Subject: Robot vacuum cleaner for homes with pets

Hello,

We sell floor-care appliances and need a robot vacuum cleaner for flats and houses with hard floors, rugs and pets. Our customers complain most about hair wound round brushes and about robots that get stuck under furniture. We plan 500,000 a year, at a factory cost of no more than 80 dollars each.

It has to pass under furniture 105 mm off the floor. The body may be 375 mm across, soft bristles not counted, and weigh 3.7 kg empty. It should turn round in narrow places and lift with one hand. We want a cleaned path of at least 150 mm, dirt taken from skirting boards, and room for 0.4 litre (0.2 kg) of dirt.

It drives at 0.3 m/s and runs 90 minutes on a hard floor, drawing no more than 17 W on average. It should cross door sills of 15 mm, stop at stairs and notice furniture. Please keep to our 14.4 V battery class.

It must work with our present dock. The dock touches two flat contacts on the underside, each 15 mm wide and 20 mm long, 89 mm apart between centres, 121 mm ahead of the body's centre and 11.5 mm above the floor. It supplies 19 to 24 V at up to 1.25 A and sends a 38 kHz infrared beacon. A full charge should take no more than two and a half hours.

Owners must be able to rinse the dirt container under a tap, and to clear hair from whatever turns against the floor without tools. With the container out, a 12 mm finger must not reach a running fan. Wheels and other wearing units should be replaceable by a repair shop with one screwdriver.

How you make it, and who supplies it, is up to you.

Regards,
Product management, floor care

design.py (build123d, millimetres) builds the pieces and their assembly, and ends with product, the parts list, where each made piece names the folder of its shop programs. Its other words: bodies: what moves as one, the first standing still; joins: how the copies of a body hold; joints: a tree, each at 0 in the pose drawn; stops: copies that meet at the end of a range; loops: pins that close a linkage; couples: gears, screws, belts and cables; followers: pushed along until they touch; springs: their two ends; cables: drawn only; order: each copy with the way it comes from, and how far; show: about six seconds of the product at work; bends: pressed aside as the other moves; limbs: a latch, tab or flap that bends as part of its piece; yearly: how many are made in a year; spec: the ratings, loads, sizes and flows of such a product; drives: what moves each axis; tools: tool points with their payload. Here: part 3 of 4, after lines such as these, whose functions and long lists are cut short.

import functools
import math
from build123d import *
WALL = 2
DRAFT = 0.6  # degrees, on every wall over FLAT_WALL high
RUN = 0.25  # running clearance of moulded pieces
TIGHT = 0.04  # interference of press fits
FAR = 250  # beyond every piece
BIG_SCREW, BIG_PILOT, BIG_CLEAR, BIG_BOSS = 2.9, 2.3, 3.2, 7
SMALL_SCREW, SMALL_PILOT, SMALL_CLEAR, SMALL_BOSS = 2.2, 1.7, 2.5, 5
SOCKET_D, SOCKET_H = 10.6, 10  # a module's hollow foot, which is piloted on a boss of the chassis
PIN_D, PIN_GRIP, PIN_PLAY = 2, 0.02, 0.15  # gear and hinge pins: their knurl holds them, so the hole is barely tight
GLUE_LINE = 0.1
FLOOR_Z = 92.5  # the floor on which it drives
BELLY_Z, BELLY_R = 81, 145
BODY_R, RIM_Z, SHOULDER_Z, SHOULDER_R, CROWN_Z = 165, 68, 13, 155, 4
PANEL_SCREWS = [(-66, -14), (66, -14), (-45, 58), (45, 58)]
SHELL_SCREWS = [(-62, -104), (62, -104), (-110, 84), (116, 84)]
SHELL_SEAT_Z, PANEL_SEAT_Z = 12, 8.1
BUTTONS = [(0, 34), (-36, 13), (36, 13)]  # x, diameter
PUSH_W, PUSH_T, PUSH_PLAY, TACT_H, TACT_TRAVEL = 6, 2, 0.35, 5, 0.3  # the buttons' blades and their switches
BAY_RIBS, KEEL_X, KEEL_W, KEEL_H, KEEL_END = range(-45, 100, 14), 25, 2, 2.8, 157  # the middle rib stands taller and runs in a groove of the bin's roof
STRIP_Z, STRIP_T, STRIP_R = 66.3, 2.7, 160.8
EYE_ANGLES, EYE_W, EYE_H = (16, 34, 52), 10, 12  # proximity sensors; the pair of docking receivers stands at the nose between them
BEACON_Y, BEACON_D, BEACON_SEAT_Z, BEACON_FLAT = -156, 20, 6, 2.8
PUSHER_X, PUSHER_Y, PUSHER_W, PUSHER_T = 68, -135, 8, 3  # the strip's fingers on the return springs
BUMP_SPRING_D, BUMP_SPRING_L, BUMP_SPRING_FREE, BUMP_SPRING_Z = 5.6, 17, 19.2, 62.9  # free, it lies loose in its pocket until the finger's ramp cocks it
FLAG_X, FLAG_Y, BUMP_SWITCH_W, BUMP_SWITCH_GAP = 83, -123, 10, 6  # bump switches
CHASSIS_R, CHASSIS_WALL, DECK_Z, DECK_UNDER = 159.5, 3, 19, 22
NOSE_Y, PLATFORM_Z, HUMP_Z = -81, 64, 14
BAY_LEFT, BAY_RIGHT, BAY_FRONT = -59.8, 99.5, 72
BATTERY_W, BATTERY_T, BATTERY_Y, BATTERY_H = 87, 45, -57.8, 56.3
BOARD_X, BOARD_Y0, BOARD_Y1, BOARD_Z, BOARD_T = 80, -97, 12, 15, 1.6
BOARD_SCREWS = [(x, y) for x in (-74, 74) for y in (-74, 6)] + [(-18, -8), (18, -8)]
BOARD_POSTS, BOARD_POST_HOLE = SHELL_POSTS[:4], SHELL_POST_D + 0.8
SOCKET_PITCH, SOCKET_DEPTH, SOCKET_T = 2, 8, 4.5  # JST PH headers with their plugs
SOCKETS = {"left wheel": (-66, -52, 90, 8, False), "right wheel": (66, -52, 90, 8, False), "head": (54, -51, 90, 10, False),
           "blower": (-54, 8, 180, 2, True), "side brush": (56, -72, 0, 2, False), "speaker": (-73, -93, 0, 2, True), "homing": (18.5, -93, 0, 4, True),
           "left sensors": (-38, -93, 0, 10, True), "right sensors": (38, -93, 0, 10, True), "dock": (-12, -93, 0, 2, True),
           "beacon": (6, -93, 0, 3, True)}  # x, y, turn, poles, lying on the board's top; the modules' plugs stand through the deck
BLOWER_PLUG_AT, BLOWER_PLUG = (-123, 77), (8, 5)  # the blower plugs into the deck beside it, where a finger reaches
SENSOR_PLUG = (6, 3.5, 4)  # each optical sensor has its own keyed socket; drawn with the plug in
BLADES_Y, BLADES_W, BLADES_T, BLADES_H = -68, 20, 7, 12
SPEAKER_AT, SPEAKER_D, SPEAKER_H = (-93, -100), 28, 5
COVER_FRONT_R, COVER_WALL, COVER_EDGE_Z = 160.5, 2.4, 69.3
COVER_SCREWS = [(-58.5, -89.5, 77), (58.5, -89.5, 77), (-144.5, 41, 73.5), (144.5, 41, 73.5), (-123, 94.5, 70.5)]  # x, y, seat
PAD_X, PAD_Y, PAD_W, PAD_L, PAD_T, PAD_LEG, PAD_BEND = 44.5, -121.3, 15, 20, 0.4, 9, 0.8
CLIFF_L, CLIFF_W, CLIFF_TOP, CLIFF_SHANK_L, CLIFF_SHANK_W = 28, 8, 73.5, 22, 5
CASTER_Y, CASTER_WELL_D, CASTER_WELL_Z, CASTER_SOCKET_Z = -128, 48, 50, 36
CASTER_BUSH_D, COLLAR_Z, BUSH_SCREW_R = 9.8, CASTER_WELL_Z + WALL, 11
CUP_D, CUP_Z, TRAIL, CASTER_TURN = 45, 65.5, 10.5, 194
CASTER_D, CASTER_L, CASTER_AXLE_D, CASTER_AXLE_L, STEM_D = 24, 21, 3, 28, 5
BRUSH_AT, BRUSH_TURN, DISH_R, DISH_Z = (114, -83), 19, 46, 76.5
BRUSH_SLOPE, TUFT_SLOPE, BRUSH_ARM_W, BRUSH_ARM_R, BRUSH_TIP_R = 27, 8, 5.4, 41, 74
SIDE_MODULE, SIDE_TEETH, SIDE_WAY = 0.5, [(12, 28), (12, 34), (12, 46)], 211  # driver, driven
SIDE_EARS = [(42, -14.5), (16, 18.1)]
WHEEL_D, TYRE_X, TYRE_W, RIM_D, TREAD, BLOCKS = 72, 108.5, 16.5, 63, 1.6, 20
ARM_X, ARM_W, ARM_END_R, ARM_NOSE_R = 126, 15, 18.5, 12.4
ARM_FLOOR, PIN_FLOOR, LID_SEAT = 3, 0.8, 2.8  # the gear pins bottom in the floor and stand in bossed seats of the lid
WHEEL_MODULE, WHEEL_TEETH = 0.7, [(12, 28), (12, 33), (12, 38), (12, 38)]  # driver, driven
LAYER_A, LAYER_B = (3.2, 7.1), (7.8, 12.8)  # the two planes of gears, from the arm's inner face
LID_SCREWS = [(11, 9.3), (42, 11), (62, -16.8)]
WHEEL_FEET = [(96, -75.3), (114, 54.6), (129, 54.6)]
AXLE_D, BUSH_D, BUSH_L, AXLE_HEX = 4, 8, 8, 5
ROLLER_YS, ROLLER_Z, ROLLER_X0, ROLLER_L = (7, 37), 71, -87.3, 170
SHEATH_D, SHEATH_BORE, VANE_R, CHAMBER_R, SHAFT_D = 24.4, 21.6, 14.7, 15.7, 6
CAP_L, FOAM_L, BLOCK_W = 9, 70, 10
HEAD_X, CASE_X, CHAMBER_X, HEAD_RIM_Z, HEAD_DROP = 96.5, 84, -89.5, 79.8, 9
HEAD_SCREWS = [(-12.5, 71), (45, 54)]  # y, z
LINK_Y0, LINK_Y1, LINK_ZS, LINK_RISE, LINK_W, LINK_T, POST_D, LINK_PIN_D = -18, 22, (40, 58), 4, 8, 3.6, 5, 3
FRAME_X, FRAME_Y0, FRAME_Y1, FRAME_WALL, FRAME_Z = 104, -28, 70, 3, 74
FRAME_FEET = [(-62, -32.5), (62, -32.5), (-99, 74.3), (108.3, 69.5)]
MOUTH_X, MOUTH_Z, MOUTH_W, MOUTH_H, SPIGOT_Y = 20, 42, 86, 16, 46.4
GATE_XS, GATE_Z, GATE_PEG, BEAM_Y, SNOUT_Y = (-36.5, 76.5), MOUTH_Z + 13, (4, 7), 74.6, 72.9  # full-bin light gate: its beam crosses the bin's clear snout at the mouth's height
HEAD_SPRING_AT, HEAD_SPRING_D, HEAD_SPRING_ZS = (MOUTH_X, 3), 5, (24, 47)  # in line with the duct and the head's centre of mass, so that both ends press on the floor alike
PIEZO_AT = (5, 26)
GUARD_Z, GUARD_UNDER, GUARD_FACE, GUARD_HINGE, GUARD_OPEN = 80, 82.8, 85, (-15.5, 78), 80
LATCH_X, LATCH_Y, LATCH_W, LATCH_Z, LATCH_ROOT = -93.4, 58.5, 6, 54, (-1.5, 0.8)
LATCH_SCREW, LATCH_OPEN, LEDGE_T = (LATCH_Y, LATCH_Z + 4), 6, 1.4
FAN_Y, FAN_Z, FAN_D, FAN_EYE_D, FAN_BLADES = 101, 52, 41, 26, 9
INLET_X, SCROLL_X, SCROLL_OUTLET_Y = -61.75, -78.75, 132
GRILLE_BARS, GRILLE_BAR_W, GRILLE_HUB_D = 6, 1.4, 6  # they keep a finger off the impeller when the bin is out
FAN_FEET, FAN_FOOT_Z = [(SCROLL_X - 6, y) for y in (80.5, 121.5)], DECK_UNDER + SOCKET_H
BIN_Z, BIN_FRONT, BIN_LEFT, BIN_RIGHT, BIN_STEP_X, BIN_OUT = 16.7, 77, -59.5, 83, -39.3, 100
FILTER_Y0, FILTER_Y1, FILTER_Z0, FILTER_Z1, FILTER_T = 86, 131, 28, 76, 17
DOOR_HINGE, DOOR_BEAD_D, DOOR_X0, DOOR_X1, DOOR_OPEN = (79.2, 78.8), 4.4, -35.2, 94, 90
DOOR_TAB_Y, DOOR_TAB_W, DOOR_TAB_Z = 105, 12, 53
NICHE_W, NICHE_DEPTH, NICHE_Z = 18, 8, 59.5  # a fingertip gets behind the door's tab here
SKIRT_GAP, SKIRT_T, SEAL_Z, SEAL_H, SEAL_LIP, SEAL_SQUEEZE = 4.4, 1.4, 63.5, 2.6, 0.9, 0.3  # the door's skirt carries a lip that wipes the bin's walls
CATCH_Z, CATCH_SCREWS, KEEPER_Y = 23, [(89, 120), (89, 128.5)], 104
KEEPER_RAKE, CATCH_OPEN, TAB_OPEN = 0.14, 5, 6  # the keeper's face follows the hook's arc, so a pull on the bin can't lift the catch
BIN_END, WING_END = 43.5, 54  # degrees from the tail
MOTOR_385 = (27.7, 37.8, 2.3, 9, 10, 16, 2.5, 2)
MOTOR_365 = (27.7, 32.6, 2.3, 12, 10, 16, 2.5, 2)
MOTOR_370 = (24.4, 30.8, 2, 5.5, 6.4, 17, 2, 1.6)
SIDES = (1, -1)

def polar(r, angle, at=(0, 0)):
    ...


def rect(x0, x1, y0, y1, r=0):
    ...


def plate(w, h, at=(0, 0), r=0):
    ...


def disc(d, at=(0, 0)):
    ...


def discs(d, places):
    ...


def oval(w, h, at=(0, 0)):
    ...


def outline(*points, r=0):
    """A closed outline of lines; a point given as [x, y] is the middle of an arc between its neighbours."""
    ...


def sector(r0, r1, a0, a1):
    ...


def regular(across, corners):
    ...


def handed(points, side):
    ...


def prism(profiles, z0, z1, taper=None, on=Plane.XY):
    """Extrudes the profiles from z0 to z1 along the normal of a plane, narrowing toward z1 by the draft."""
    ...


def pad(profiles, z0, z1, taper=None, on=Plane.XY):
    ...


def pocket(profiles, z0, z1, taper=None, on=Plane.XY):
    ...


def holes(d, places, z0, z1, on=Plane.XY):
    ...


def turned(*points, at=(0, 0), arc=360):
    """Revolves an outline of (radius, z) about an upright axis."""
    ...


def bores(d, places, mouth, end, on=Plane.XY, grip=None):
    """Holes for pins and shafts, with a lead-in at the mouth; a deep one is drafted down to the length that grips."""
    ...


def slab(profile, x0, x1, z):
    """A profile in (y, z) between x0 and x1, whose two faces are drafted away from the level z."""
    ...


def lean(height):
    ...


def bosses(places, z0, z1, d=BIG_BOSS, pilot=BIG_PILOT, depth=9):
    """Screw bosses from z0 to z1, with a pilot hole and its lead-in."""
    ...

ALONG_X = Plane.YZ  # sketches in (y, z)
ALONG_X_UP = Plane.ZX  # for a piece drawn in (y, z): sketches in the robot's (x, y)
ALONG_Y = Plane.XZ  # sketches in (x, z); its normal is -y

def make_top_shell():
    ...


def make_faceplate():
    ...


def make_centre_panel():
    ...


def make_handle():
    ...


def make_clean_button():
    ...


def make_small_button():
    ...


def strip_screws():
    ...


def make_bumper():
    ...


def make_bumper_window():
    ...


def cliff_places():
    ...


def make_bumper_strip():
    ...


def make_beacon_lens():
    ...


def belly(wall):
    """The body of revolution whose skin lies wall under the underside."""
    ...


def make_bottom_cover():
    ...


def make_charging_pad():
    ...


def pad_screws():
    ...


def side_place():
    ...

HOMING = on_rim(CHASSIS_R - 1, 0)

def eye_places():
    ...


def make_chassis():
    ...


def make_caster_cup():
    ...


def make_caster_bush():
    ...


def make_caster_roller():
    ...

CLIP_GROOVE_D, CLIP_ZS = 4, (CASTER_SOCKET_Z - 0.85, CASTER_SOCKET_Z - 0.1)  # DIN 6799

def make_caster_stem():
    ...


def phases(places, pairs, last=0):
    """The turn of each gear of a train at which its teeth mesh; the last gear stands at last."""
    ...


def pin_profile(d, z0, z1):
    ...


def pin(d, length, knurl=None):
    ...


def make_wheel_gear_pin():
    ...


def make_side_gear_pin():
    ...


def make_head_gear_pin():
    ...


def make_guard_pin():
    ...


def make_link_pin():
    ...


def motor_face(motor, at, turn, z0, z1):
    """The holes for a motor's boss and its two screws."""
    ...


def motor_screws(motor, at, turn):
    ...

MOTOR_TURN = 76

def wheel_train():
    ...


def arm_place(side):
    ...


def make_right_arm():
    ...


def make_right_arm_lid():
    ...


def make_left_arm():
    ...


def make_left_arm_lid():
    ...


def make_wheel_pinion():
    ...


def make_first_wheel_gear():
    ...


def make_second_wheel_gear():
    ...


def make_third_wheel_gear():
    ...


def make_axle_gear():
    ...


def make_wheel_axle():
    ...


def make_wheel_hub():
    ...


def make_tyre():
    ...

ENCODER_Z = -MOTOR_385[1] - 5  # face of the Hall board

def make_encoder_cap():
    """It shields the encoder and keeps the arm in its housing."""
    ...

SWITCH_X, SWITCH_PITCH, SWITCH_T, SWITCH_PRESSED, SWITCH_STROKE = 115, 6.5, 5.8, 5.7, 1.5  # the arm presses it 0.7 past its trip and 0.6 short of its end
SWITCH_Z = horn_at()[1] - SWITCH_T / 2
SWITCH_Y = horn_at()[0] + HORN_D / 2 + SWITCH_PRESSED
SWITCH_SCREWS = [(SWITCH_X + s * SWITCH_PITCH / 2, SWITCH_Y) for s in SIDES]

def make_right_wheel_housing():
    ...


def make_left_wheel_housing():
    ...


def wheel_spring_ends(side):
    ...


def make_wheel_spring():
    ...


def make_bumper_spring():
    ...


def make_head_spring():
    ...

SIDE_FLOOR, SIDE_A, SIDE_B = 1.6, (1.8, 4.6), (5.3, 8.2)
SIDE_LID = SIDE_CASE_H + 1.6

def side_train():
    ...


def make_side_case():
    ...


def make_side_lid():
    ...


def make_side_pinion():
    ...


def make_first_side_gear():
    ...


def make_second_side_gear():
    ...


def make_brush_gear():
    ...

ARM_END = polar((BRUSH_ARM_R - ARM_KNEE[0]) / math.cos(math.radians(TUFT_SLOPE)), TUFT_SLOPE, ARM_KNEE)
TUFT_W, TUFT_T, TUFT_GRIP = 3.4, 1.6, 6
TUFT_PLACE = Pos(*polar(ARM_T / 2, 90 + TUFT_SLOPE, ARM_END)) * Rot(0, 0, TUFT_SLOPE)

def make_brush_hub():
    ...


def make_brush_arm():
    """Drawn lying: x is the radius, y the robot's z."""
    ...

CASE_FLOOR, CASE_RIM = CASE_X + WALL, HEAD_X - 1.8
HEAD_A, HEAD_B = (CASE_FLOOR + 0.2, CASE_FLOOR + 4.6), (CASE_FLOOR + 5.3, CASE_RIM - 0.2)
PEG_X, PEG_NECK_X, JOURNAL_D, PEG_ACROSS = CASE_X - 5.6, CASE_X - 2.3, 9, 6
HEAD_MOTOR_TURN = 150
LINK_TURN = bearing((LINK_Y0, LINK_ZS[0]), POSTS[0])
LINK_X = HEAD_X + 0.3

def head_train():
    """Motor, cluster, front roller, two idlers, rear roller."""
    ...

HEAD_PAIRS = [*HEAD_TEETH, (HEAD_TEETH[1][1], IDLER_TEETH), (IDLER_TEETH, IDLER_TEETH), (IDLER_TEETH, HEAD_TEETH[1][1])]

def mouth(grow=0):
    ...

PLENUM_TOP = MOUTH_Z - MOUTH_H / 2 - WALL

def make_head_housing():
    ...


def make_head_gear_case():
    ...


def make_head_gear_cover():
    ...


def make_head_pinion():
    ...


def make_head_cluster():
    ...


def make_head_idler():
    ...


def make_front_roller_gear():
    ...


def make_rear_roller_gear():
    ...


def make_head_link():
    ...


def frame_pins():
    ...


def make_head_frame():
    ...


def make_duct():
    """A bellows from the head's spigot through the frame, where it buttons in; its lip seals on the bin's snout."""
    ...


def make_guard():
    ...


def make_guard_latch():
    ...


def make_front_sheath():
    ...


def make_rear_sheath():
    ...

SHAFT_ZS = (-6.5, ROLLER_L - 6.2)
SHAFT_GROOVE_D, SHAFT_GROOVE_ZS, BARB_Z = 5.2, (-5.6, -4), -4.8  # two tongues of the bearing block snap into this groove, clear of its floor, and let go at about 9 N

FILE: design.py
SHAFT_KNURLS = [(0.3, 4.5), (SHAFT_ZS[1] - 4.5, SHAFT_ZS[1] - 0.6)]  # under the two caps; drawn smooth


def make_roller_shaft():
    with BuildPart() as p:
        add(turned(*pin_profile(SHAFT_D, *SHAFT_ZS)))
        pocket(disc(2 * SHAFT_D) - disc(SHAFT_GROOVE_D), *SHAFT_GROOVE_ZS)
    return p.part


def make_roller_foam():
    with BuildPart() as p:
        pad(disc(SHEATH_BORE) - disc(SHAFT_D - 2 * TIGHT), 0, FOAM_L, 0)
    return p.part


def roller_cap(length, hub):
    """A cup that is glued into the sheath, open toward the roller's middle; z = 0 is its outer face."""
    r = (SHEATH_BORE - GLUE_LINE / 2) / 2
    return turned((0, 0), (r, 0), (r - lean(CAP_L), CAP_L), (r - 1.7, CAP_L), (r - 1.9, 1.8), (hub, 1.8), (hub - 0.2, length), (0, length))


def make_idle_cap():
    with BuildPart() as p:
        add(roller_cap(CAP_L, 5))
        bores(SHAFT_D - TIGHT, [(0, 0)], CAP_L, 0, grip=4.5)
    return p.part


def drive_cap(corners):
    floor = ROLLER_L - SHAFT_ZS[1]
    with BuildPart() as p:
        add(roller_cap(CAP_L + 4, 5.6))
        pocket(regular(PEG_ACROSS + 0.1, corners), 0, floor - 1.2)
        bores(SHAFT_D - TIGHT, [(0, 0)], CAP_L + 4, floor, grip=4.5)
    return p.part


def make_front_drive_cap():
    return drive_cap(6)


def make_rear_drive_cap():
    return drive_cap(4)


def make_bearing_block():
    back = WALL + 0.6 - HEAD_X - ROLLER_X0
    with BuildPart() as p:
        pad(disc(SHEATH_BORE + 1), -0.3, -1.9)  # hair shroud
        pad(plate(BLOCK_W, BLOCK_W, r=1), -1.9, back)
        bores(SHAFT_D + 0.15, [(0, 0)], -0.3, back)
        pocket(plate(BLOCK_W + 1, 4), -1.9, back)
        r = (SHAFT_D + 0.15) / 2
        tongue = [(r, -1.9), (r + 0.8, -1.9), (r + 0.8, BARB_Z - 0.7), (r, BARB_Z - 0.7), (SHAFT_D / 2 - 0.2, BARB_Z), (r, BARB_Z + 0.5)]
        pad([outline(*handed(tongue, s)) for s in SIDES], -1, 1, 0, ALONG_Y)
    return p.part


# ======== Blower: drawn in (y, z), with its own z along the robot's x

FAN_AT = (FAN_Y, FAN_Z)
SCROLL_WALL, FAN_GAP, VOLUTE_RISE, TONGUE = 2, 1.8, 4.4, -35


def volute(grow):
    """The spiral from the tongue round to the outlet."""
    r = lambda a: FAN_D / 2 + FAN_GAP + VOLUTE_RISE * (a - TONGUE) / (270 - TONGUE) + grow
    points = [polar(r(a), a, FAN_AT) for a in (TONGUE, 15, 65, 115, 165, 218, 270)]
    points = [list(q) if k % 2 else q for k, q in enumerate(points)]
    end = SCROLL_OUTLET_Y + (grow == 0)
    return outline(*points, (end, points[-1][1]), (end, points[0][1]))


def make_scroll():
    floor, tongue = SCROLL_X + WALL, polar(FAN_D / 2 + FAN_GAP, TONGUE, FAN_AT)
    outer = volute(SCROLL_WALL) + rect(FAN_Y, SCROLL_OUTLET_Y, FAN_Z - FAN_D / 2 - FAN_GAP - VOLUTE_RISE - SCROLL_WALL, tongue[1] + SCROLL_WALL)
    with BuildPart() as p:
        pad(outer, SCROLL_X, INLET_X - WALL, 1)
        pocket(volute(0), INLET_X - WALL, floor, 1)
        low = FAN_Z - FAN_D / 2 - FAN_GAP - VOLUTE_RISE
        pad(plate(8, GRILLE_BAR_W, (SCROLL_OUTLET_Y - 4.5, (low + tongue[1]) / 2)), floor, INLET_X - WALL)  # this bar keeps a finger out of the outlet
        motor_face(MOTOR_365, FAN_AT, 0, SCROLL_X, floor)
        for x, y in FAN_FEET:
            pad(rect(y - 4.5, y + 4.5, FAN_FOOT_Z - lean(6), FAN_FOOT_Z + 2.5 + lean(6)), SCROLL_X, x - 4.5)
            pad(rect(y - 4.5, y + 4.5, FAN_FOOT_Z - lean(6), FAN_FOOT_Z + 2.5 + lean(6)), SCROLL_X, floor, DRAFT)
            holes(BIG_CLEAR, [(x, y)], FAN_FOOT_Z - 0.1, FAN_FOOT_Z + 2.6, ALONG_X_UP)
    return p.part


def make_inlet_plate():
    back = INLET_X - WALL
    with BuildPart() as p:
        pad(outline((BAY_FRONT + 1, DECK_UNDER + 0.5), (135.6, DECK_UNDER + 0.5), (135.6, BELLY_Z - 3.5), (134.5, BELLY_Z), (80, BELLY_Z), (80, BELLY_Z - 2.7), (BAY_FRONT + 1, BELLY_Z - 2.7)), INLET_X, back, DRAFT)
        pad(rect(80.1, 134.3, BELLY_Z - 2.2, BELLY_Z - 0.05), back, -72.5)  # sill, flush with the bottom cover
        pocket(outline((-73, 130.8), (back - 0.1, 135.3), (-73, 136)), BELLY_Z - 2.3, BELLY_Z, 0, ALONG_X_UP)
        pad(volute(-0.15) - volute(-1.2) & rect(0, FAN_Y + 10, 0, FAR), back, back - 1)  # locates the scroll for welding
        pocket(disc(FAN_EYE_D + 2, FAN_AT), INLET_X, back, 25)
        bars = [Pos(*FAN_AT) * Rot(0, 0, 360 * k / GRILLE_BARS) * rect(0, FAN_EYE_D / 2 + 1.5, -GRILLE_BAR_W / 2, GRILLE_BAR_W / 2) for k in range(GRILLE_BARS)]
        pad(disc(GRILLE_HUB_D, FAN_AT) + bars, INLET_X, back)
    return p.part


def make_impeller():
    r = FAN_D / 2
    with BuildPart() as p:
        add(turned((0, 0), (r, 0), (r, 1.4), (6, 1.4), (3.2, 3.5), (2.8, 7), (0, 7)))
        blade = outline(polar(9, 0), list(polar(15, 22)), polar(r - 0.3, 33), polar(r - 0.3, 37.5), list(polar(15, 28)), polar(9, 9))
        pad([Rot(0, 0, 360 * k / FAN_BLADES) * blade for k in range(FAN_BLADES)], 1, 9.6)
        bores(MOTOR_365[2] - TIGHT / 2, [(0, 0)], 0, 7)
    return p.part


GASKET_T, GASKET_W, GASKET_R = 3, 3, 5  # soft foam with a slip skin; the filter squeezes it by a quarter


def gasket_plan():
    return [rect(FILTER_Y0 + w, FILTER_Y1 - w, FILTER_Z0 + w, FILTER_Z1 - w, GASKET_R - w) for w in (0, GASKET_W)]


def make_blower_gasket():
    outer, inner = gasket_plan()
    with BuildPart() as p:
        pad(outer - inner, 0, GASKET_T)
    return p.part


# ======== Bin

FILTER_BOX_Y0, FILTER_BOX_Y1 = 83, 134
WING_R = BODY_R - WALL


def filter_room():
    return rect(FILTER_Y0 - 0.14, FILTER_Y1 + 0.14, FILTER_Z0 - 0.14, FILTER_Z1 + 0.14, 2)


def filter_windows():
    return [rect(FILTER_Y0 + 3 + 13.5 * k, FILTER_Y0 + 15 + 13.5 * k, FILTER_Z0 + 3, SEAL_Z - 1.5, 1) for k in range(3)]


def bin_room(inset=0):
    """The dirt's room, seen from below."""
    w = 2.6 + inset
    corner = 4.5 - inset * (2 - math.sqrt(2))  # cut off, round the cheek of the door's hinge
    return disc(2 * (BODY_R - w)) & outline((BIN_STEP_X + w, BIN_FRONT + w + corner), (BIN_STEP_X + w + corner, BIN_FRONT + w), (BIN_RIGHT - w, BIN_FRONT + w), (BIN_RIGHT - w, FAR), (BIN_LEFT + w, FAR),
                                            (BIN_LEFT + w, FILTER_BOX_Y1 + inset), (BIN_STEP_X + w, FILTER_BOX_Y1 + inset))


def niche():
    """It is open through the roof."""
    return prism(rect(BIN_RIGHT - NICHE_DEPTH, BIN_RIGHT + 2, DOOR_TAB_Y - NICHE_W / 2, DOOR_TAB_Y + NICHE_W / 2, 1.5), BIN_Z, NICHE_Z)


def make_bin():
    roof, (y, z) = BIN_Z + WALL, DOOR_HINGE
    body = disc(2 * BODY_R)
    plan = body & outline((BIN_LEFT, FILTER_BOX_Y0), (BIN_STEP_X, FILTER_BOX_Y0), (BIN_STEP_X, BIN_FRONT), (BIN_RIGHT, BIN_FRONT), (BIN_RIGHT, FAR), (BIN_LEFT, FAR))
    room = bin_room()
    wings = [sector(BODY_R - 2.6, BODY_R, 90 - BIN_END, 112), rect(BIN_RIGHT - 1, 98, BIN_FRONT, BIN_FRONT + 2.6)]
    with BuildPart() as p:
        pad(plan + wings - room, roof, BELLY_Z)
        add(belly(WALL + 0.1).fuse(*prism(disc(2 * FAR), 0, RIM_Z, 0)), mode=Mode.INTERSECT)  # the door lies on these walls
        pad(plan + wings + (body & (rect(-62.5, 0, FILTER_BOX_Y0, 140) + outline((0, BIN_FRONT), (99, BIN_FRONT), (103, BIN_FRONT + 10), (103, FAR), (0, FAR)))), BIN_Z, roof)  # its edges ride on the deck
        pad(room, roof, roof + 0.8)
        rail = outline((BAY_RIGHT - 2.4, BIN_FRONT + 1), (BAY_RIGHT - 1.7, BIN_FRONT + 1), (BAY_RIGHT - 0.5, BIN_FRONT + 7), (BAY_RIGHT - 0.5, FAR), (BAY_RIGHT - 2.4, FAR))
        pad(rail & disc(2 * BODY_R - 2), roof, CATCH_Z - 0.4)
        # the groove that runs on the top shell's keel, with a flared mouth
        groove = lambda g: outline(*[(KEEL_X + s * (KEEL_W / 2 + 0.2 + g + flare), y) for s in SIDES for flare, y in ((4, BIN_FRONT + g / 2 - 0.1), (0, BIN_FRONT + 14), (0, KEEL_END + 1 + 2 * g))[::s]])
        pad(groove(WALL), roof, BIN_Z + KEEL_H + WALL)
        pocket(groove(0), BIN_Z, BIN_Z + KEEL_H)
        pad(rect(BIN_RIGHT - NICHE_DEPTH - 2.4, BIN_RIGHT - 1, DOOR_TAB_Y - NICHE_W / 2 - 2.4, DOOR_TAB_Y + NICHE_W / 2 + 2.4), roof, NICHE_Z + WALL)
        add(niche(), mode=Mode.SUBTRACT)
        # filter box, with the finger notch over the filter's grip
        pad(rect(BIN_LEFT + 0.62, BIN_STEP_X + 0.6, FILTER_BOX_Y0 + 0.62, FILTER_BOX_Y1 - 0.62), BELLY_Z - 2.5, BELLY_Z)
        pocket([filter_room(), rect(FILTER_Y0, FILTER_Y1, roof + 0.5, FILTER_Z0 - WALL, 1)], BIN_LEFT, BIN_LEFT + FILTER_T, on=ALONG_X)
        pocket(rect(FILTER_Y0 + 2, FILTER_Y1 - 2, FILTER_Z0 + 2, FILTER_Z1 - 2, 1), BIN_LEFT, BIN_STEP_X, on=ALONG_X)
        pocket(filter_windows(), BIN_LEFT, BIN_STEP_X + 4, 0, ALONG_X)
        pocket(rect(BIN_LEFT - 10, -46.5, 95, 123, 5) + rect(-56.5, -54, 122, 125, 0.8), BELLY_Z, FILTER_Z1)
        pocket(outline((BIN_LEFT - 2, FILTER_BOX_Y0 - 1), (BIN_LEFT + 3, FILTER_BOX_Y0 - 1), (BIN_LEFT - 2, FILTER_BOX_Y0 + 6)), BELLY_Z, roof)  # ramp for the gasket
        pocket(mouth(1.3), -BIN_FRONT + 1, -BIN_FRONT - 4, 0, ALONG_Y)
        # hinge of the door, barb for its tab, seats of the catch, comb in the exhaust slot
        pocket(rect(DOOR_X0 - RUN, DOOR_X1 + RUN, BIN_FRONT - 1, y + 4), BELLY_Z, z - DOOR_BEAD_D / 2 - 0.15, 0)
        for a, b in ((BIN_STEP_X + 0.7, DOOR_X0 - RUN), (DOOR_X1 + RUN, 97.4)):
            add(slab(outline((y - 2.2, roof), (y + 2.9, roof), (y + 2.2, z), [y, z + 2.2], (y - 1.55, z)), a - lean(z - roof), b + lean(z - roof), roof))
        for outer in (BIN_STEP_X + 0.6, 97.5):
            bores(PIN_D - PIN_GRIP, [DOOR_HINGE], outer, MOUTH_X, ALONG_X)
        pad(outline((BIN_RIGHT - 1.5, 63), (BIN_RIGHT + 0.9, 63), (BIN_RIGHT + 0.9, 63.6), (BIN_RIGHT - 1.5, 67.5)), -DOOR_TAB_Y - 3, 3 - DOOR_TAB_Y, 0, ALONG_Y)
        bosses(CATCH_SCREWS, roof, CATCH_Z, SMALL_BOSS, SMALL_PILOT, 5.1)
        pad([rect(149, 151.4, z0, z0 + 2) for z0 in range(26, 66, 7)], -60, -65.3, 0, ALONG_X)
    return p.part


def snout_seat():
    """y of the bin's front wall at the mouth's upper edge."""
    return BIN_FRONT + lean(MOUTH_Z - MOUTH_H / 2 - 3 - BIN_Z - WALL)


def make_bin_snout():
    """Clear, so that the full-bin beam passes through its sides; its spigot is welded into the bin's mouth."""
    face = snout_seat()
    with BuildPart() as p:
        pad(mouth(2.9), -face, -SNOUT_Y, on=ALONG_Y)
        pad(mouth(1.25), -face, -face - WALL, on=ALONG_Y)
        pocket(mouth(), -SNOUT_Y, -face - WALL, on=ALONG_Y)
    return p.part


def skirt_plan(grow=0):
    """The outside of the door's skirt."""
    return bin_room(SKIRT_GAP - grow)


def make_door_seal():
    """A band round the skirt's edge, Shore A 40, with a thin lip that the bin's walls bend."""
    with BuildSketch() as lip:
        add(bin_room(-lean(SEAL_Z - BIN_Z - WALL)))
        offset(amount=SEAL_SQUEEZE)
    with BuildPart() as p:
        pad(skirt_plan(1) - skirt_plan(), SEAL_Z, SEAL_Z + SEAL_H)
        pad(lip.sketch - skirt_plan(), SEAL_Z, SEAL_Z + SEAL_LIP)
    return p.part


def door_plan():
    return outline((DOOR_X0, DOOR_HINGE[0]), (DOOR_X1, DOOR_HINGE[0]), (DOOR_X1, 82.2), (99.8, 82.2), (105.3, 100), (120.3, 134), (120.3, FAR), (-63, FAR), (-63, 148), (BIN_LEFT + 0.4, 137),
                   (BIN_LEFT + 0.4, FILTER_BOX_Y1 - 0.2), (BIN_STEP_X + 1, FILTER_BOX_Y1 - 0.2), (BIN_STEP_X + 1, 82.2), (DOOR_X0, 82.2))


def make_bin_door():
    under = BELLY_Z - WALL
    with BuildPart() as p:
        add(belly(0))
        add(belly(WALL), mode=Mode.SUBTRACT)
        add(prism(door_plan(), RIM_Z + 0.2, BELLY_Z, 0), mode=Mode.INTERSECT)
        pad(disc(DOOR_BEAD_D, DOOR_HINGE), DOOR_X0, DOOR_X1, 0, ALONG_X)
        holes(PIN_D + 0.15, [DOOR_HINGE], DOOR_X0, DOOR_X0 + 6, ALONG_X)
        holes(PIN_D + 0.15, [DOOR_HINGE], DOOR_X1, DOOR_X1 - 6, ALONG_X)
        pad(skirt_plan() - skirt_plan(-SKIRT_T), SEAL_Z + SEAL_H, SEAL_Z)
        add(prism(skirt_plan() - skirt_plan(-SKIRT_T), SEAL_Z + SEAL_H, BELLY_Z, -DRAFT)[0] & belly(WALL / 2))
        pad(rect(-26, 78.5, 89, 97.5), under, under - 2.5)
        pocket(outline((90.5, BELLY_Z), (96, BELLY_Z), (96, BELLY_Z - 2.6)), -24.5, 77, 0, ALONG_X)  # finger trough
        slope = (BELLY_Z - COVER_EDGE_Z) / (BODY_R - BELLY_R)
        for r in range(149, 162, 3):  # grip grooves
            z = BELLY_Z - slope * (r - BELLY_R)
            add(turned((r - 0.6, z + 1), (r - 0.6, z - 0.25), (r + 1.4, z - 0.25), (r + 1.4, z + 1), arc=20).rotate(Axis.Z, 55), mode=Mode.SUBTRACT)
        pad(rect(BIN_RIGHT - 0.2, BIN_RIGHT + 1.8, DOOR_TAB_Y - DOOR_TAB_W / 2, DOOR_TAB_Y + DOOR_TAB_W / 2), under, DOOR_TAB_Z)  # snap tab
        pocket(rect(DOOR_TAB_Y - 3.3, DOOR_TAB_Y + 3.3, 62.9, 68), BIN_RIGHT - 1, BIN_RIGHT + 2, 0, ALONG_X)
        pocket(outline((BIN_RIGHT - 0.3, DOOR_TAB_Z), (BIN_RIGHT + 0.9, DOOR_TAB_Z), (BIN_RIGHT - 0.3, DOOR_TAB_Z + 2.5)), -DOOR_TAB_Y - DOOR_TAB_W, DOOR_TAB_W - DOOR_TAB_Y, 0, ALONG_Y)  # lead-in
    return p.part


LEAF_R, LEAF_T, LEAF_ROOT = 160.2, 2.2, 36.5
DENT_YS, DENT_ZS, DENT_DEPTH = (99, 106), (27, 55), 0.8  # the thumb's place on the catch's wing


def thumb_dent():
    return prism(rect(*DENT_YS, *DENT_ZS, 2), FAR, 0, 0, ALONG_X)[0].cut(*prism(disc(2 * (BODY_R - DENT_DEPTH)), 0, RIM_Z, 0))


def make_bin_catch():
    a0, a1 = 90 - BIN_END - 0.5, 90 - WING_END
    r0, r1 = LEAF_R - LEAF_T / 2, LEAF_R + LEAF_T / 2
    with BuildPart() as p:
        pad(outline((84, 116), (93, 116), (93, 126), polar(r1, 90 - LEAF_ROOT + 1), polar(r1, 58), (84, 133)), CATCH_Z, CATCH_Z + WALL)
        finger = outline(polar(LEAF_R, 48.2), polar(LEAF_R, 49.2), (96.8, 113), (96.8, KEEPER_Y - 6), (98.8, KEEPER_Y - 6), (101, KEEPER_Y - 1.2), (101, KEEPER_Y - 0.05),
                         (98.9, KEEPER_Y - 0.05 - 2.1 * KEEPER_RAKE), (98.9, 112))
        pad(sector(r0, r1, a0 - 1, 58) + finger + sector(r0, WING_R + 1, a0 - 1.6, a0 - 0.8), CATCH_Z, CATCH_Z + 20)
        pad(sector(WING_R - 0.4, BODY_R, a1, a0), CATCH_Z, RIM_Z - 0.3)
        pad(sector(WING_R - 0.4, BODY_R, a1, a0), CATCH_Z, BIN_Z)
        add(thumb_dent(), mode=Mode.SUBTRACT)
        holes(SMALL_CLEAR, CATCH_SCREWS, CATCH_Z, CATCH_Z + WALL)
    return p.part


def make_main_board():
    with BuildPart() as p:
        pad(rect(-BOARD_X, BOARD_X, BOARD_Y0, BOARD_Y1, 3), 0, BOARD_T)
        holes(SMALL_CLEAR + 0.2, BOARD_SCREWS, 0, BOARD_T)
        holes(BOARD_POST_HOLE, BOARD_POSTS, 0, BOARD_T)
    return p.part


# ======== Bought parts

TAB_L, TAB_SPAN = 5, 0.66


def motor_can(motor):
    d, length, shaft, reach, boss, span, thread, boss_h = motor
    with BuildPart() as p:
        pad(disc(d), 0, 5.5 - length, 0)
        fillet(p.faces().sort_by(Axis.Z)[-1].edges(), 0.9)
        pad(disc(d - 1), 5.5 - length, -length, 0)
        pad(disc(boss), 0, boss_h)
        pad(disc(boss), -length, -length - 2.5)
        pad([plate(0.4, 2.8, (s * d * TAB_SPAN / 2, 0)) for s in SIDES], -length, -length - TAB_L, 0)
        holes(shaft + 0.04, [(0, 0)], 2, -length - 3)
        holes(thread, motor_screws(motor, (0, 0), 0), 0, -3.5)
    return p.part


def motor_shaft(motor, tail=2):
    """As ordered: cut to length and knurled where the pinion or impeller sits. The knurl is drawn smooth"""
    with BuildPart() as p:
        pad(disc(motor[2]), -motor[1] - tail, motor[3], 0)
        chamfer(p.edges().group_by(Axis.Z)[-1], 0.2)
    return p.part


def make_motor_385():
    return motor_can(MOTOR_385)


def make_motor_365():
    return motor_can(MOTOR_365)


def make_motor_370():
    return motor_can(MOTOR_370)


def make_wheel_motor_shaft():
    return motor_shaft(MOTOR_385, 4.5)


def make_roller_motor_shaft():
    return motor_shaft(MOTOR_385)


def make_blower_motor_shaft():
    return motor_shaft(MOTOR_365)


def make_brush_motor_shaft():
    return motor_shaft(MOTOR_370)


def make_encoder_magnet():
    with BuildPart() as p:
        pad(disc(11) - disc(MOTOR_385[2] + GLUE_LINE / 2), ENCODER_Z + 0.5, ENCODER_Z + 2.2)
    return p.part


def make_encoder_board():
    with BuildPart() as p:
        pad(disc(24), ENCODER_Z, ENCODER_Z - 1.2)
        pad(plate(8, 4), ENCODER_Z - 1.2, ENCODER_Z - 2.6)
        pad(plate(3, 1.5, (0, 7)), ENCODER_Z, ENCODER_Z + 2.2)  # Hall sensor
    return p.part


def make_axle_bush():
    with BuildPart() as p:
        pad(disc(BUSH_D) - disc(AXLE_D + 0.02), 0, BUSH_L, 0)
        chamfer(p.edges().filter_by(GeomType.CIRCLE), 0.2)
    return p.part


PLUNGER_X, TERMINAL_PITCH = -1.5, 5.08


def make_drop_switch():
    with BuildPart() as p:
        pad(rect(-6.4, 6.4, -1.5, 5), 0, SWITCH_T, 0)
        chamfer(p.edges().filter_by(Axis.Z), 0.4)
        holes(2, [(s * SWITCH_PITCH / 2, 0) for s in SIDES], 0, SWITCH_T)
        holes(1.7, [(PLUNGER_X, SWITCH_T / 2)], -1.2, -5, ALONG_Y)
        pad([rect(x - 0.25, x + 0.25, -5, -1.5) for x in (-TERMINAL_PITCH, 0, TERMINAL_PITCH)], SWITCH_T / 2 - 0.6, SWITCH_T / 2 + 0.6)
    return p.part


def make_switch_plunger():
    with BuildPart() as p:
        pad(disc(1.6, (PLUNGER_X, SWITCH_T / 2)), 3.9 - SWITCH_PRESSED, -SWITCH_PRESSED, 0, ALONG_Y)
        fillet(p.edges().group_by(Axis.Y)[-1], 0.3)
    return p.part


CLIFF_FOOT = PLATFORM_Z - 8


def make_cliff_sensor():
    with BuildPart() as p:
        pad(oval(CLIFF_L, CLIFF_W), PLATFORM_Z, CLIFF_TOP, 2)
        fillet(p.faces().sort_by(Axis.Z)[-1].edges(), 1)
        pad(plate(CLIFF_SHANK_L, CLIFF_SHANK_W, r=1), PLATFORM_Z, CLIFF_FOOT, 0)
        x, catch = CLIFF_SHANK_L / 2, PLATFORM_Z - CHASSIS_WALL - 0.1
        for s in SIDES:  # snap wings
            pocket(rect(s * (x - 1.8), s * x, -CLIFF_SHANK_W, CLIFF_SHANK_W), CLIFF_FOOT + 1, catch + 0.6, 0)
            pad(outline(*handed([(x - 0.8, CLIFF_FOOT + 1), (x, CLIFF_FOOT + 1), (x + 0.6, catch), (x - 0.3, catch)], s)), -1.4, 1.4, 0, ALONG_Y)
        pad(plate(*SENSOR_PLUG[:2]), CLIFF_FOOT, CLIFF_FOOT - SENSOR_PLUG[2], 0)
        pocket(plate(1.4, CLIFF_W + 1), CLIFF_TOP, CLIFF_TOP - 1.5)  # between emitter and receiver
    return p.part


EYE_BACK, EYE_Z = 5.5, DECK_Z + EYE_H / 2 + 2


def eye_holder(plug_w):
    z0, z1 = DECK_Z + 2, DECK_Z + EYE_H + 2
    with BuildPart() as p:
        pad(rect(GLUE_LINE - EYE_W / 2, EYE_W / 2 - GLUE_LINE, -2, 3), z0, z1)
        pad([rect(-6.5, 6.5, -2.2, -1.1), rect(-6.5, 6.5, 2.4, EYE_BACK)], z0, z1, 0)
        pad(discs(4, [(s * 2.6, EYE_Z) for s in SIDES]), 2.2, 3.2, on=ALONG_Y)
        pad(plate(plug_w, SENSOR_PLUG[1], (0, EYE_Z)), -EYE_BACK, -EYE_BACK - SENSOR_PLUG[2], 0, ALONG_Y)
    return p.part


def make_proximity_sensor():
    return eye_holder(SENSOR_PLUG[0])


def make_homing_receiver():
    """A left and a right receiver, with a blind between them."""
    with BuildPart() as p:
        add(eye_holder(SENSOR_PLUG[0] + 1.5))
        pad(plate(1, 8, (0, EYE_Z)), 2.2, 4, on=ALONG_Y)
    return p.part

def make_blower_socket():
    """Snapped into the deck, with the blower's keyed plug in; both are one block"""
    w, t = BLOWER_PLUG
    with BuildPart() as p:
        pad(plate(w, t), DECK_Z - 3.5, DECK_UNDER + 10, 0)
        pad(plate(w + 3, t + 2), DECK_UNDER, DECK_UNDER + 1.5)
        pad([outline(*handed([(w / 2 - 0.5, DECK_Z - 3), (w / 2, DECK_Z - 3), (w / 2 + 0.6, DECK_Z - 0.1), (w / 2 - 0.5, DECK_Z - 0.1)], s)) for s in SIDES], -1.5, 1.5, 0, ALONG_Y)  # barbs
    return p.part


def make_bump_switch():
    x, foot = BUMP_SWITCH_W / 2, PLATFORM_Z - 10
    with BuildPart() as p:
        pad(plate(BUMP_SWITCH_W, 11), foot, PLATFORM_Z, 0)
        pad(plate(BUMP_SWITCH_W + 2, 12, r=1), PLATFORM_Z, PLATFORM_Z + 1.5)
        catch = PLATFORM_Z - CHASSIS_WALL - 0.1
        pad([outline(*handed([(x - 0.5, catch - 3), (x, catch - 3), (x + 0.6, catch), (x - 0.5, catch)], s)) for s in SIDES], -2, 2, 0, ALONG_Y)  # barbs
        pocket(plate(BUMP_SWITCH_GAP, 14), PLATFORM_Z + 2, PLATFORM_Z - 7, 0)
        pad(plate(*SENSOR_PLUG[:2]), foot, foot - SENSOR_PLUG[2], 0)
    return p.part


BEACON_FOOT = BEACON_SEAT_Z + 6 + SENSOR_PLUG[2]


def make_beacon_receiver():
    """Its socket passes through the bumper's bore with it."""
    with BuildPart() as p:
        pad(disc(7) & rect(-FAR, FAR, -FAR, BEACON_FLAT), BEACON_SEAT_Z, BEACON_SEAT_Z + 6, 0)
        pad(disc(9), BEACON_SEAT_Z, BEACON_SEAT_Z - 1.5)
        pad(plate(*SENSOR_PLUG[:2], r=0.5), BEACON_SEAT_Z + 6, BEACON_FOOT, 0)
    return p.part


def make_dirt_sensor():
    with BuildPart() as p:
        pad(disc(20), 0, -0.4)
        pad(disc(14), -0.4, -0.7)
    return p.part


def make_bin_sensor():
    with BuildPart() as p:
        pad(plate(6, 36, (0, MOUTH_Z + 2), 2), -FRAME_Y1, 1 - BIN_FRONT, 0, ALONG_Y)
        pad(disc(2.4, (BEAM_Y, MOUTH_Z)), -3.4, 3.4, 0, ALONG_X)  # lens, to either side
        (w, h), catch = GATE_PEG, FRAME_Y1 - FRAME_WALL * 0.85 + 0.2
        prong = [(FRAME_Y1, h / 2 - 1), (FRAME_Y1, h / 2), (catch, h / 2), (catch, h / 2 + 0.5), (catch - 2, h / 2 - 0.2), (catch - 2, h / 2 - 1)]
        pad([outline(*[(y, GATE_Z + s * z) for y, z in prong]) for s in SIDES] + [rect(catch - 1.5, FRAME_Y1, GATE_Z - 1.2, GATE_Z + 1.2)], -w / 2, w / 2, 0, ALONG_X)
    return p.part


def make_speaker():
    with BuildPart() as p:
        add(turned((0, -2.5), (7, -2.5), (7, -1), (11, 0), (SPEAKER_D / 2, 0), (SPEAKER_D / 2, SPEAKER_H - 2.5), (12.5, SPEAKER_H - 2.5), (5, 0.8), (0, 1.6)))
    return p.part


def contact_gaps(y=0):
    return [plate(1.6, BLADES_T, (x, y)) for x in (-6, -2, 2, 6)]


def make_battery():
    top = BOARD_Z + BOARD_T + BLADES_H + 0.2
    with BuildPart() as p:
        pad(plate(BATTERY_W, BATTERY_T, (0, BATTERY_Y), 3), DECK_UNDER, DECK_UNDER + BATTERY_H, 0)
        fillet(p.faces().sort_by(Axis.Z)[-1].edges(), 1.5)
        pocket(plate(BLADES_W + 0.1, BLADES_T + 0.1, (0, BLADES_Y)), DECK_UNDER, top, 0)
        pad(contact_gaps(BLADES_Y), top, top - 4.5, 0)  # its contacts wipe the connector's blades
    return p.part


def make_battery_connector():
    with BuildPart() as p:
        pad(plate(BLADES_W, BLADES_T), 0, BLADES_H, 0)
        pocket(contact_gaps(), BLADES_H, BLADES_H - 5, 0)
    return p.part


def socket(poles):
    """A JST PH header with its keyed plug in, the wires leaving along z. Only the header is soldered; both are one block"""
    width = SOCKET_PITCH * (poles + 1)
    with BuildPart() as p:
        pad(plate(width, SOCKET_T), 0, SOCKET_DEPTH, 0)
        pocket(plate(width - 3.4, 0.6, (0, SOCKET_T / 2 - 0.3)), SOCKET_DEPTH, 3, 0)
    return p.part


def socket_place(name):
    x, y, turn, poles, lying = SOCKETS[name]
    if lying:
        return Pos(x, y, BOARD_Z - SOCKET_T / 2) * Rot(0, 0, turn) * Rot(90, 0, 0) * Pos(0, 0, -SOCKET_DEPTH / 2)
    return Pos(x, y, BOARD_Z + BOARD_T) * Rot(0, 0, turn)


def make_tact_switch():
    with BuildPart() as p:
        pad(plate(6, 6), 0, 3.5, 0)
        holes(3.6, [(0, 0)], 1.5 - TACT_TRAVEL, 3.5)
    return p.part


def make_tact_plunger():
    with BuildPart() as p:
        pad(disc(3.5), 1.5, TACT_H, 0)
    return p.part


def make_filter():
    x0, x1 = BIN_LEFT, BIN_LEFT + FILTER_T
    with BuildPart() as p:
        pad(rect(FILTER_Y0, FILTER_Y1, FILTER_Z0, FILTER_Z1, 2), x0, x1, 0)
        pocket(rect(FILTER_Y0 + 4, FILTER_Y1 - 4, FILTER_Z0 + 4, FILTER_Z1 - 4), x0, x0 + 4, 0)
        pocket([rect(y, y + 1.5, FILTER_Z0 + 4, FILTER_Z1 - 4) for y in range(FILTER_Y0 + 5, FILTER_Y1 - 5, 3)], x0, x1 - 1, 0)  # pleats
        pad(rect(x0 + 1.5, -47.2, 96, 122, 4), FILTER_Z1, FILTER_Z1 + 2, on=ALONG_X_UP)  # grip
    return p.part


def make_tuft():
    length = (BRUSH_TIP_R - ARM_END[0]) / math.cos(math.radians(TUFT_SLOPE))
    with BuildPart() as p:
        pad(rect(-TUFT_GRIP, 1, -TUFT_T / 2, TUFT_T / 2), -TUFT_W / 2, TUFT_W / 2, 0)
        fan = [Rot(0, 0, 1.7 * k) * rect(0.5, length - abs(k) * 0.6 - k % 2, 0.4 * k - 0.28, 0.4 * k + 0.28) for k in range(-3, 4)]
        pad(fan, -TUFT_T / 2 + 0.2, TUFT_T / 2 - 0.2, on=ALONG_Y)
    return p.part


def screw(d, length, tapping=True):
    """A cross-recessed pan head; the shank points to -z."""
    r, high = (0.95 if tapping else 1) * d, (0.83 if tapping else 0.82) * d
    point = [(0, -length), (0.1 * d, -length), (d / 2, 0.8 * d - length)] if tapping else [(0, -length), (0.38 * d, -length), (d / 2, 0.12 * d - length)]
    with BuildPart() as p:
        add(turned(*point, (d / 2, 0), (r, 0), (r, high * 0.5), [r * 0.87, high * 0.82], (r * 0.6, high), (0, high)))
        pocket([plate(d * 1.05, d * 0.24), plate(d * 0.24, d * 1.05)], high, high * 0.4)
    return p.part


def make_e_clip():
    with BuildPart() as p:
        pad(disc(9) - disc(CLIP_GROOVE_D) - outline((0, -1.65), (5, -2.4), (5, 2.4), (0, 1.65)), 0, 0.7)
    return p.part


# ======== Places of the copies

FLIP = Rot(180, 0, 0)
ON_X = ALONG_X.location
CASTER = Pos(0, CASTER_Y) * Rot(0, 0, CASTER_TURN)
CASTER_AXLE = CASTER * Pos(TRAIL, 0, FLOOR_Z - CASTER_D / 2) * Rot(90, 0, 0)
WHEEL_TURNS = phases(wheel_train(), WHEEL_TEETH)
SIDE_TURNS = phases(side_train(), SIDE_TEETH, BRUSH_TURN - SIDE_WAY)
HEAD_TURNS = phases(head_train(), HEAD_PAIRS)
BRUSH = Pos(*BRUSH_AT) * Rot(0, 0, BRUSH_TURN)
BRUSH_ARMS = [BRUSH * Rot(0, 0, a) * Rot(90, 0, 0) for a in range(0, 360, 120)]
SIDE_MOTOR = side_place() * Pos(*side_train()[0]) * Rot(0, 0, 90)
HEAD_MOTOR = ON_X * Pos(*head_train()[0], CASE_X) * Rot(0, 0, HEAD_MOTOR_TURN)
FAN_MOTOR = ON_X * Pos(*FAN_AT, SCROLL_X)
IMPELLER_Z = WALL + 2.7


def on_arm(side, at=(0, 0), z=0, turn=0):
    return arm_place(side) * Pos(at[0], side * at[1], z) * Rot(0, 0, side * turn)


def wheel_gear(side, k, z=0):
    return on_arm(side, wheel_train()[k], z, WHEEL_TURNS[k])


def side_gear(k, z=0):
    return side_place() * Pos(*side_train()[k], z) * Rot(0, 0, SIDE_TURNS[k])


def head_gear(k, x=0):
    return ON_X * Pos(*head_train()[k], x) * Rot(0, 0, HEAD_TURNS[k])


def roller(k, z=0):
    return head_gear((2, 5)[k], ROLLER_X0 + z)


def drop_switch(side):
    return Pos(side * SWITCH_X, SWITCH_Y, SWITCH_Z) * Rot(0, 0, 180)


def from_to(a, b):
    return Plane(a, z_dir=Vector(b) - Vector(a)).location


def inward(side, x, at):
    """A pin that starts at x on that side and points to the middle."""
    return from_to((side * x, *at), (0, *at))


def bumper_spring_ends(side):
    y = PUSHER_Y + PUSHER_T / 2
    return (side * PUSHER_X, y, BUMP_SPRING_Z), (side * PUSHER_X, y + BUMP_SPRING_L, BUMP_SPRING_Z)


def sockets_of(poles):
    return [name for name, place in SOCKETS.items() if place[3] == poles]


if __name__ == "__main__":
    big, small, long_big = screw(BIG_SCREW, 9.5), screw(SMALL_SCREW, 6.5), screw(BIG_SCREW, 16)
    motor_screw, can_screw, switch_screw = screw(2.5, 5, False), screw(2, 4, False), screw(1.9, 10)
    part = functools.cache(lambda make: make())
    assembly = Compound(children=[
        Pos() * make_chassis(),  # Chassis-1
        Pos() * make_top_shell(),  # Top shell-1
        Pos() * make_faceplate(),  # Faceplate-1
        Pos() * make_centre_panel(),  # Centre panel-1
        Pos() * make_handle(),  # Handle-1
        Pos() * make_clean_button(),  # Clean button-1
        *[Pos(x, 0) * part(make_small_button) for x, d in BUTTONS[1:]],  # Small button
        *[Pos(*at, PANEL_SEAT_Z) * small for at in PANEL_SCREWS],  # Panel screw
        *[Pos(*at, SHELL_SEAT_Z - WALL) * FLIP * big for at in SHELL_SCREWS],  # Shell screw
        Pos() * make_bumper(),  # Bumper-1
        Pos() * make_bumper_window(),  # Bumper window-1
        Pos() * make_bumper_strip(),  # Bumper strip-1
        *[Pos(*at, STRIP_Z + STRIP_T - 1.5) * small for at in strip_screws()],  # Strip screw
        *[from_to(*bumper_spring_ends(s)) * part(make_bumper_spring) for s in SIDES],  # Bumper spring
        Pos(0, BEACON_Y) * make_beacon_lens(),  # Beacon lens-1
        Pos(0, BEACON_Y) * make_beacon_receiver(),  # Beacon receiver-1
        Pos() * make_bottom_cover(),  # Bottom cover-1
        *[Pos(*at) * big for at in COVER_SCREWS],  # Cover screw
        *[Pos(s * PAD_X, PAD_Y, BELLY_Z) * part(make_charging_pad) for s in SIDES],  # Charging pad
        *[Pos(*at, BELLY_Z - PAD_LEG + PAD_T) * small for at in pad_screws()],  # Pad screw
        *[place * part(make_cliff_sensor) for place in cliff_places()],  # Cliff sensor
        *[place * part(make_proximity_sensor) for place in eye_places()],  # Proximity sensor
        HOMING * make_homing_receiver(),  # Homing receiver-1
        Pos(*BLOWER_PLUG_AT) * make_blower_socket(),  # Blower socket-1
        *[Pos(s * FLAG_X, FLAG_Y) * part(make_bump_switch) for s in SIDES],  # Bump switch
        Pos(*SPEAKER_AT, PLATFORM_Z) * make_speaker(),  # Speaker-1
        Pos() * make_battery(),  # Battery-1
        Pos(0, 0, BOARD_Z + BOARD_T) * Rot(0, 180, 0) * make_main_board(),  # Main board-1
        *[Pos(*at, BOARD_Z) * FLIP * small for at in BOARD_SCREWS],  # Board screw
        *[Pos(x, 0, BOARD_Z) * FLIP * part(make_tact_switch) for x, d in BUTTONS],  # Tact switch
        *[Pos(x, 0, BOARD_Z) * FLIP * part(make_tact_plunger) for x, d in BUTTONS],  # Tact plunger
        Pos(0, BLADES_Y, BOARD_Z + BOARD_T) * make_battery_connector(),  # Battery connector-1
        *[socket_place(name) * socket(2) for name in sockets_of(2)],  # Two-way socket
        *[socket_place(name) * socket(3) for name in sockets_of(3)],  # Three-way socket
        *[socket_place(name) * socket(4) for name in sockets_of(4)],  # Four-way socket
        *[socket_place(name) * socket(8) for name in sockets_of(8)],  # Eight-way socket
        *[socket_place(name) * socket(10) for name in sockets_of(10)],  # Ten-way socket
        CASTER * make_caster_cup(),  # Caster cup-1
        CASTER * make_caster_stem(),  # Caster stem-1
        CASTER * make_caster_bush(),  # Caster bush-1
        CASTER * Pos(BUSH_SCREW_R, 0, COLLAR_Z) * big,  # Caster screw-1
        CASTER * Pos(0, 0, CLIP_ZS[0] + 0.03) * make_e_clip(),  # Stem clip-1
        CASTER_AXLE * make_caster_roller(),  # Caster roller-1
        CASTER_AXLE * Pos(0, 0, -CASTER_AXLE_L / 2) * pin(CASTER_AXLE_D, CASTER_AXLE_L),  # Caster axle-1
        Pos() * make_right_wheel_housing(),  # Right wheel housing-1
        Pos() * make_left_wheel_housing(),  # Left wheel housing-1
        *[Pos(*at, HUMP_Z + SOCKET_H + WALL) * big for s in SIDES for at in handed(WHEEL_FEET, s)],  # Module screw
        arm_place(1) * make_right_arm(),  # Right arm-1
        arm_place(-1) * make_left_arm(),  # Left arm-1
        arm_place(1) * make_right_arm_lid(),  # Right arm lid-1
        arm_place(-1) * make_left_arm_lid(),  # Left arm lid-1
        *[on_arm(s, at, ARM_W) * small for s in SIDES for at in LID_SCREWS],  # Lid screw
        *[on_arm(s, turn=MOTOR_TURN) * part(make_motor_385) for s in SIDES],  # Wheel motor
        *[on_arm(s) * part(make_wheel_motor_shaft) for s in SIDES],  # Wheel motor shaft
        *[on_arm(s, at, ARM_FLOOR) * screw(2.5, 6, False) for s in SIDES for at in motor_screws(MOTOR_385, (0, 0), MOTOR_TURN)],  # Wheel motor screw
        *[on_arm(s) * part(make_encoder_magnet) for s in SIDES],  # Encoder magnet
        *[on_arm(s, turn=MOTOR_TURN) * part(make_encoder_board) for s in SIDES],  # Encoder board
        *[on_arm(s) * part(make_encoder_cap) for s in SIDES],  # Encoder cap
        *[on_arm(s, at, PIN_FLOOR) * part(make_wheel_gear_pin) for s in SIDES for at in wheel_train()[1:4]],  # Wheel gear pin
        *[wheel_gear(s, 0, LAYER_A[0]) * part(make_wheel_pinion) for s in SIDES],  # Wheel pinion
        *[wheel_gear(s, 1) * part(make_first_wheel_gear) for s in SIDES],  # First wheel gear
        *[wheel_gear(s, 2) * part(make_second_wheel_gear) for s in SIDES],  # Second wheel gear
        *[wheel_gear(s, 3) * part(make_third_wheel_gear) for s in SIDES],  # Third wheel gear
        *[wheel_gear(s, 4) * part(make_axle_gear) for s in SIDES],  # Axle gear
        *[wheel_gear(s, 4, WALL - BUSH_L) * part(make_axle_bush) for s in SIDES],  # Axle bush
        *[wheel_gear(s, 4) * part(make_wheel_axle) for s in SIDES],  # Wheel axle
        *[wheel_gear(s, 4) * part(make_wheel_hub) for s in SIDES],  # Wheel hub
        *[wheel_gear(s, 4) * Rot(0, 0, 180 / BLOCKS) * part(make_tyre) for s in SIDES],  # Tyre
        *[from_to(*wheel_spring_ends(s)) * part(make_wheel_spring) for s in SIDES],  # Wheel spring
        *[drop_switch(s) * part(make_drop_switch) for s in SIDES],  # Drop switch
        *[drop_switch(s) * part(make_switch_plunger) for s in SIDES],  # Switch plunger
        *[Pos(*at, SWITCH_Z + SWITCH_T) * switch_screw for s in SIDES for at in handed(SWITCH_SCREWS, s)],  # Switch screw
        side_place() * make_side_case(),  # Side gear case-1
        side_place() * make_side_lid(),  # Side gear lid-1
        side_place() * Pos(*SIDE_EARS[0], SIDE_LID) * long_big,  # Side lid screw-1
        side_place() * Pos(*SIDE_EARS[1], 2 * WALL) * big,  # Side case screw-1
        SIDE_MOTOR * make_motor_370(),  # Brush motor-1
        SIDE_MOTOR * make_brush_motor_shaft(),  # Brush motor shaft-1
        *[SIDE_MOTOR * Pos(*at, SIDE_FLOOR) * can_screw for at in motor_screws(MOTOR_370, (0, 0), 0)],  # Brush motor screw
        *[side_place() * Pos(*at) * part(make_side_gear_pin) for at in side_train()[1:3]],  # Side gear pin
        side_gear(0, SIDE_A[0]) * make_side_pinion(),  # Side pinion-1
        side_gear(1) * make_first_side_gear(),  # First side gear-1
        side_gear(2) * make_second_side_gear(),  # Second side gear-1
        side_gear(3) * make_brush_gear(),  # Brush gear-1
        BRUSH * make_brush_hub(),  # Brush hub-1
        *[place * part(make_brush_arm) for place in BRUSH_ARMS],  # Brush arm
        *[place * TUFT_PLACE * part(make_tuft) for place in BRUSH_ARMS],  # Tuft
        Pos() * make_head_frame(),  # Head frame-1
        *[Pos(*at, DECK_UNDER + SOCKET_H + WALL) * big for at in FRAME_FEET],  # Frame screw
        *[inward(s, FRAME_X - 0.2, at) * part(make_link_pin) for s in SIDES for at in frame_pins()],  # Link pin
        *[ON_X * Pos(LINK_Y0, z, s * LINK_X) * Rot(0, 0, LINK_TURN) * Rot(90 - 90 * s, 0, 0) * part(make_head_link) for s in SIDES for z in LINK_ZS],  # Head link
        Pos(*HEAD_SPRING_AT, HEAD_SPRING_ZS[0]) * make_head_spring(),  # Head spring-1
        Pos() * make_duct(),  # Duct-1
        *[Pos(x, 0) * part(make_bin_sensor) for x in GATE_XS],  # Bin sensor
        Pos() * make_head_housing(),  # Head housing-1
        Pos(*PIEZO_AT, PLENUM_TOP) * make_dirt_sensor(),  # Dirt sensor-1
        ON_X * make_head_gear_case(),  # Head gear case-1
        ON_X * make_head_gear_cover(),  # Head gear cover-1
        *[ON_X * Pos(*at, HEAD_X) * screw(SMALL_SCREW, 19) for at in HEAD_SCREWS],  # Gear case screw
        *[inward(1, HEAD_X, at) * part(make_head_gear_pin) for at in head_train()[1:]],  # Head gear pin
        HEAD_MOTOR * part(make_motor_385),  # Roller motor-1
        HEAD_MOTOR * make_roller_motor_shaft(),  # Roller motor shaft-1
        *[HEAD_MOTOR * Pos(*at, CASE_FLOOR - CASE_X) * motor_screw for at in motor_screws(MOTOR_385, (0, 0), 0)],  # Roller motor screw
        head_gear(0, HEAD_A[0] + 1.5) * make_head_pinion(),  # Head pinion-1
        head_gear(1) * make_head_cluster(),  # Head cluster gear-1
        head_gear(2) * make_front_roller_gear(),  # Front roller gear-1
        *[head_gear(k) * part(make_head_idler) for k in (3, 4)],  # Idler gear
        head_gear(5) * make_rear_roller_gear(),  # Rear roller gear-1
        roller(0) * make_front_sheath(),  # Front sheath-1
        roller(1) * make_rear_sheath(),  # Rear sheath-1
        *[roller(k) * part(make_roller_shaft) for k in (0, 1)],  # Roller shaft
        *[roller(k, z) * part(make_roller_foam) for k in (0, 1) for z in (CAP_L + 1, ROLLER_L - CAP_L - 5 - FOAM_L)],  # Roller foam
        *[roller(k) * part(make_idle_cap) for k in (0, 1)],  # Idle cap
        roller(0, ROLLER_L) * FLIP * make_front_drive_cap(),  # Front drive cap-1
        roller(1, ROLLER_L) * FLIP * make_rear_drive_cap(),  # Rear drive cap-1
        *[ON_X * Pos(y, ROLLER_Z, ROLLER_X0) * part(make_bearing_block) for y in ROLLER_YS],  # Bearing block
        Pos() * make_guard(),  # Guard-1
        *[inward(s, HEAD_X, GUARD_HINGE) * part(make_guard_pin) for s in SIDES],  # Guard pin
        Pos() * make_guard_latch(),  # Guard latch-1
        ON_X * Pos(*LATCH_SCREW, LATCH_X + LATCH_ROOT[0]) * FLIP * small,  # Latch screw-1
        ON_X * make_scroll(),  # Scroll-1
        ON_X * make_inlet_plate(),  # Inlet plate-1
        ON_X * Pos(0, 0, INLET_X) * make_blower_gasket(),  # Blower gasket-1
        FAN_MOTOR * make_motor_365(),  # Blower motor-1
        FAN_MOTOR * make_blower_motor_shaft(),  # Blower motor shaft-1
        *[FAN_MOTOR * Pos(*at, WALL) * motor_screw for at in motor_screws(MOTOR_365, (0, 0), 0)],  # Blower motor screw
        FAN_MOTOR * Pos(0, 0, IMPELLER_Z) * make_impeller(),  # Impeller-1
        *[Pos(*at, FAN_FOOT_Z + 2.5) * big for at in FAN_FEET],  # Blower screw
        Pos() * make_bin(),  # Bin-1
        Pos() * make_bin_door(),  # Bin door-1
        Pos() * make_door_seal(),  # Door seal-1
        Pos() * make_bin_snout(),  # Bin snout-1
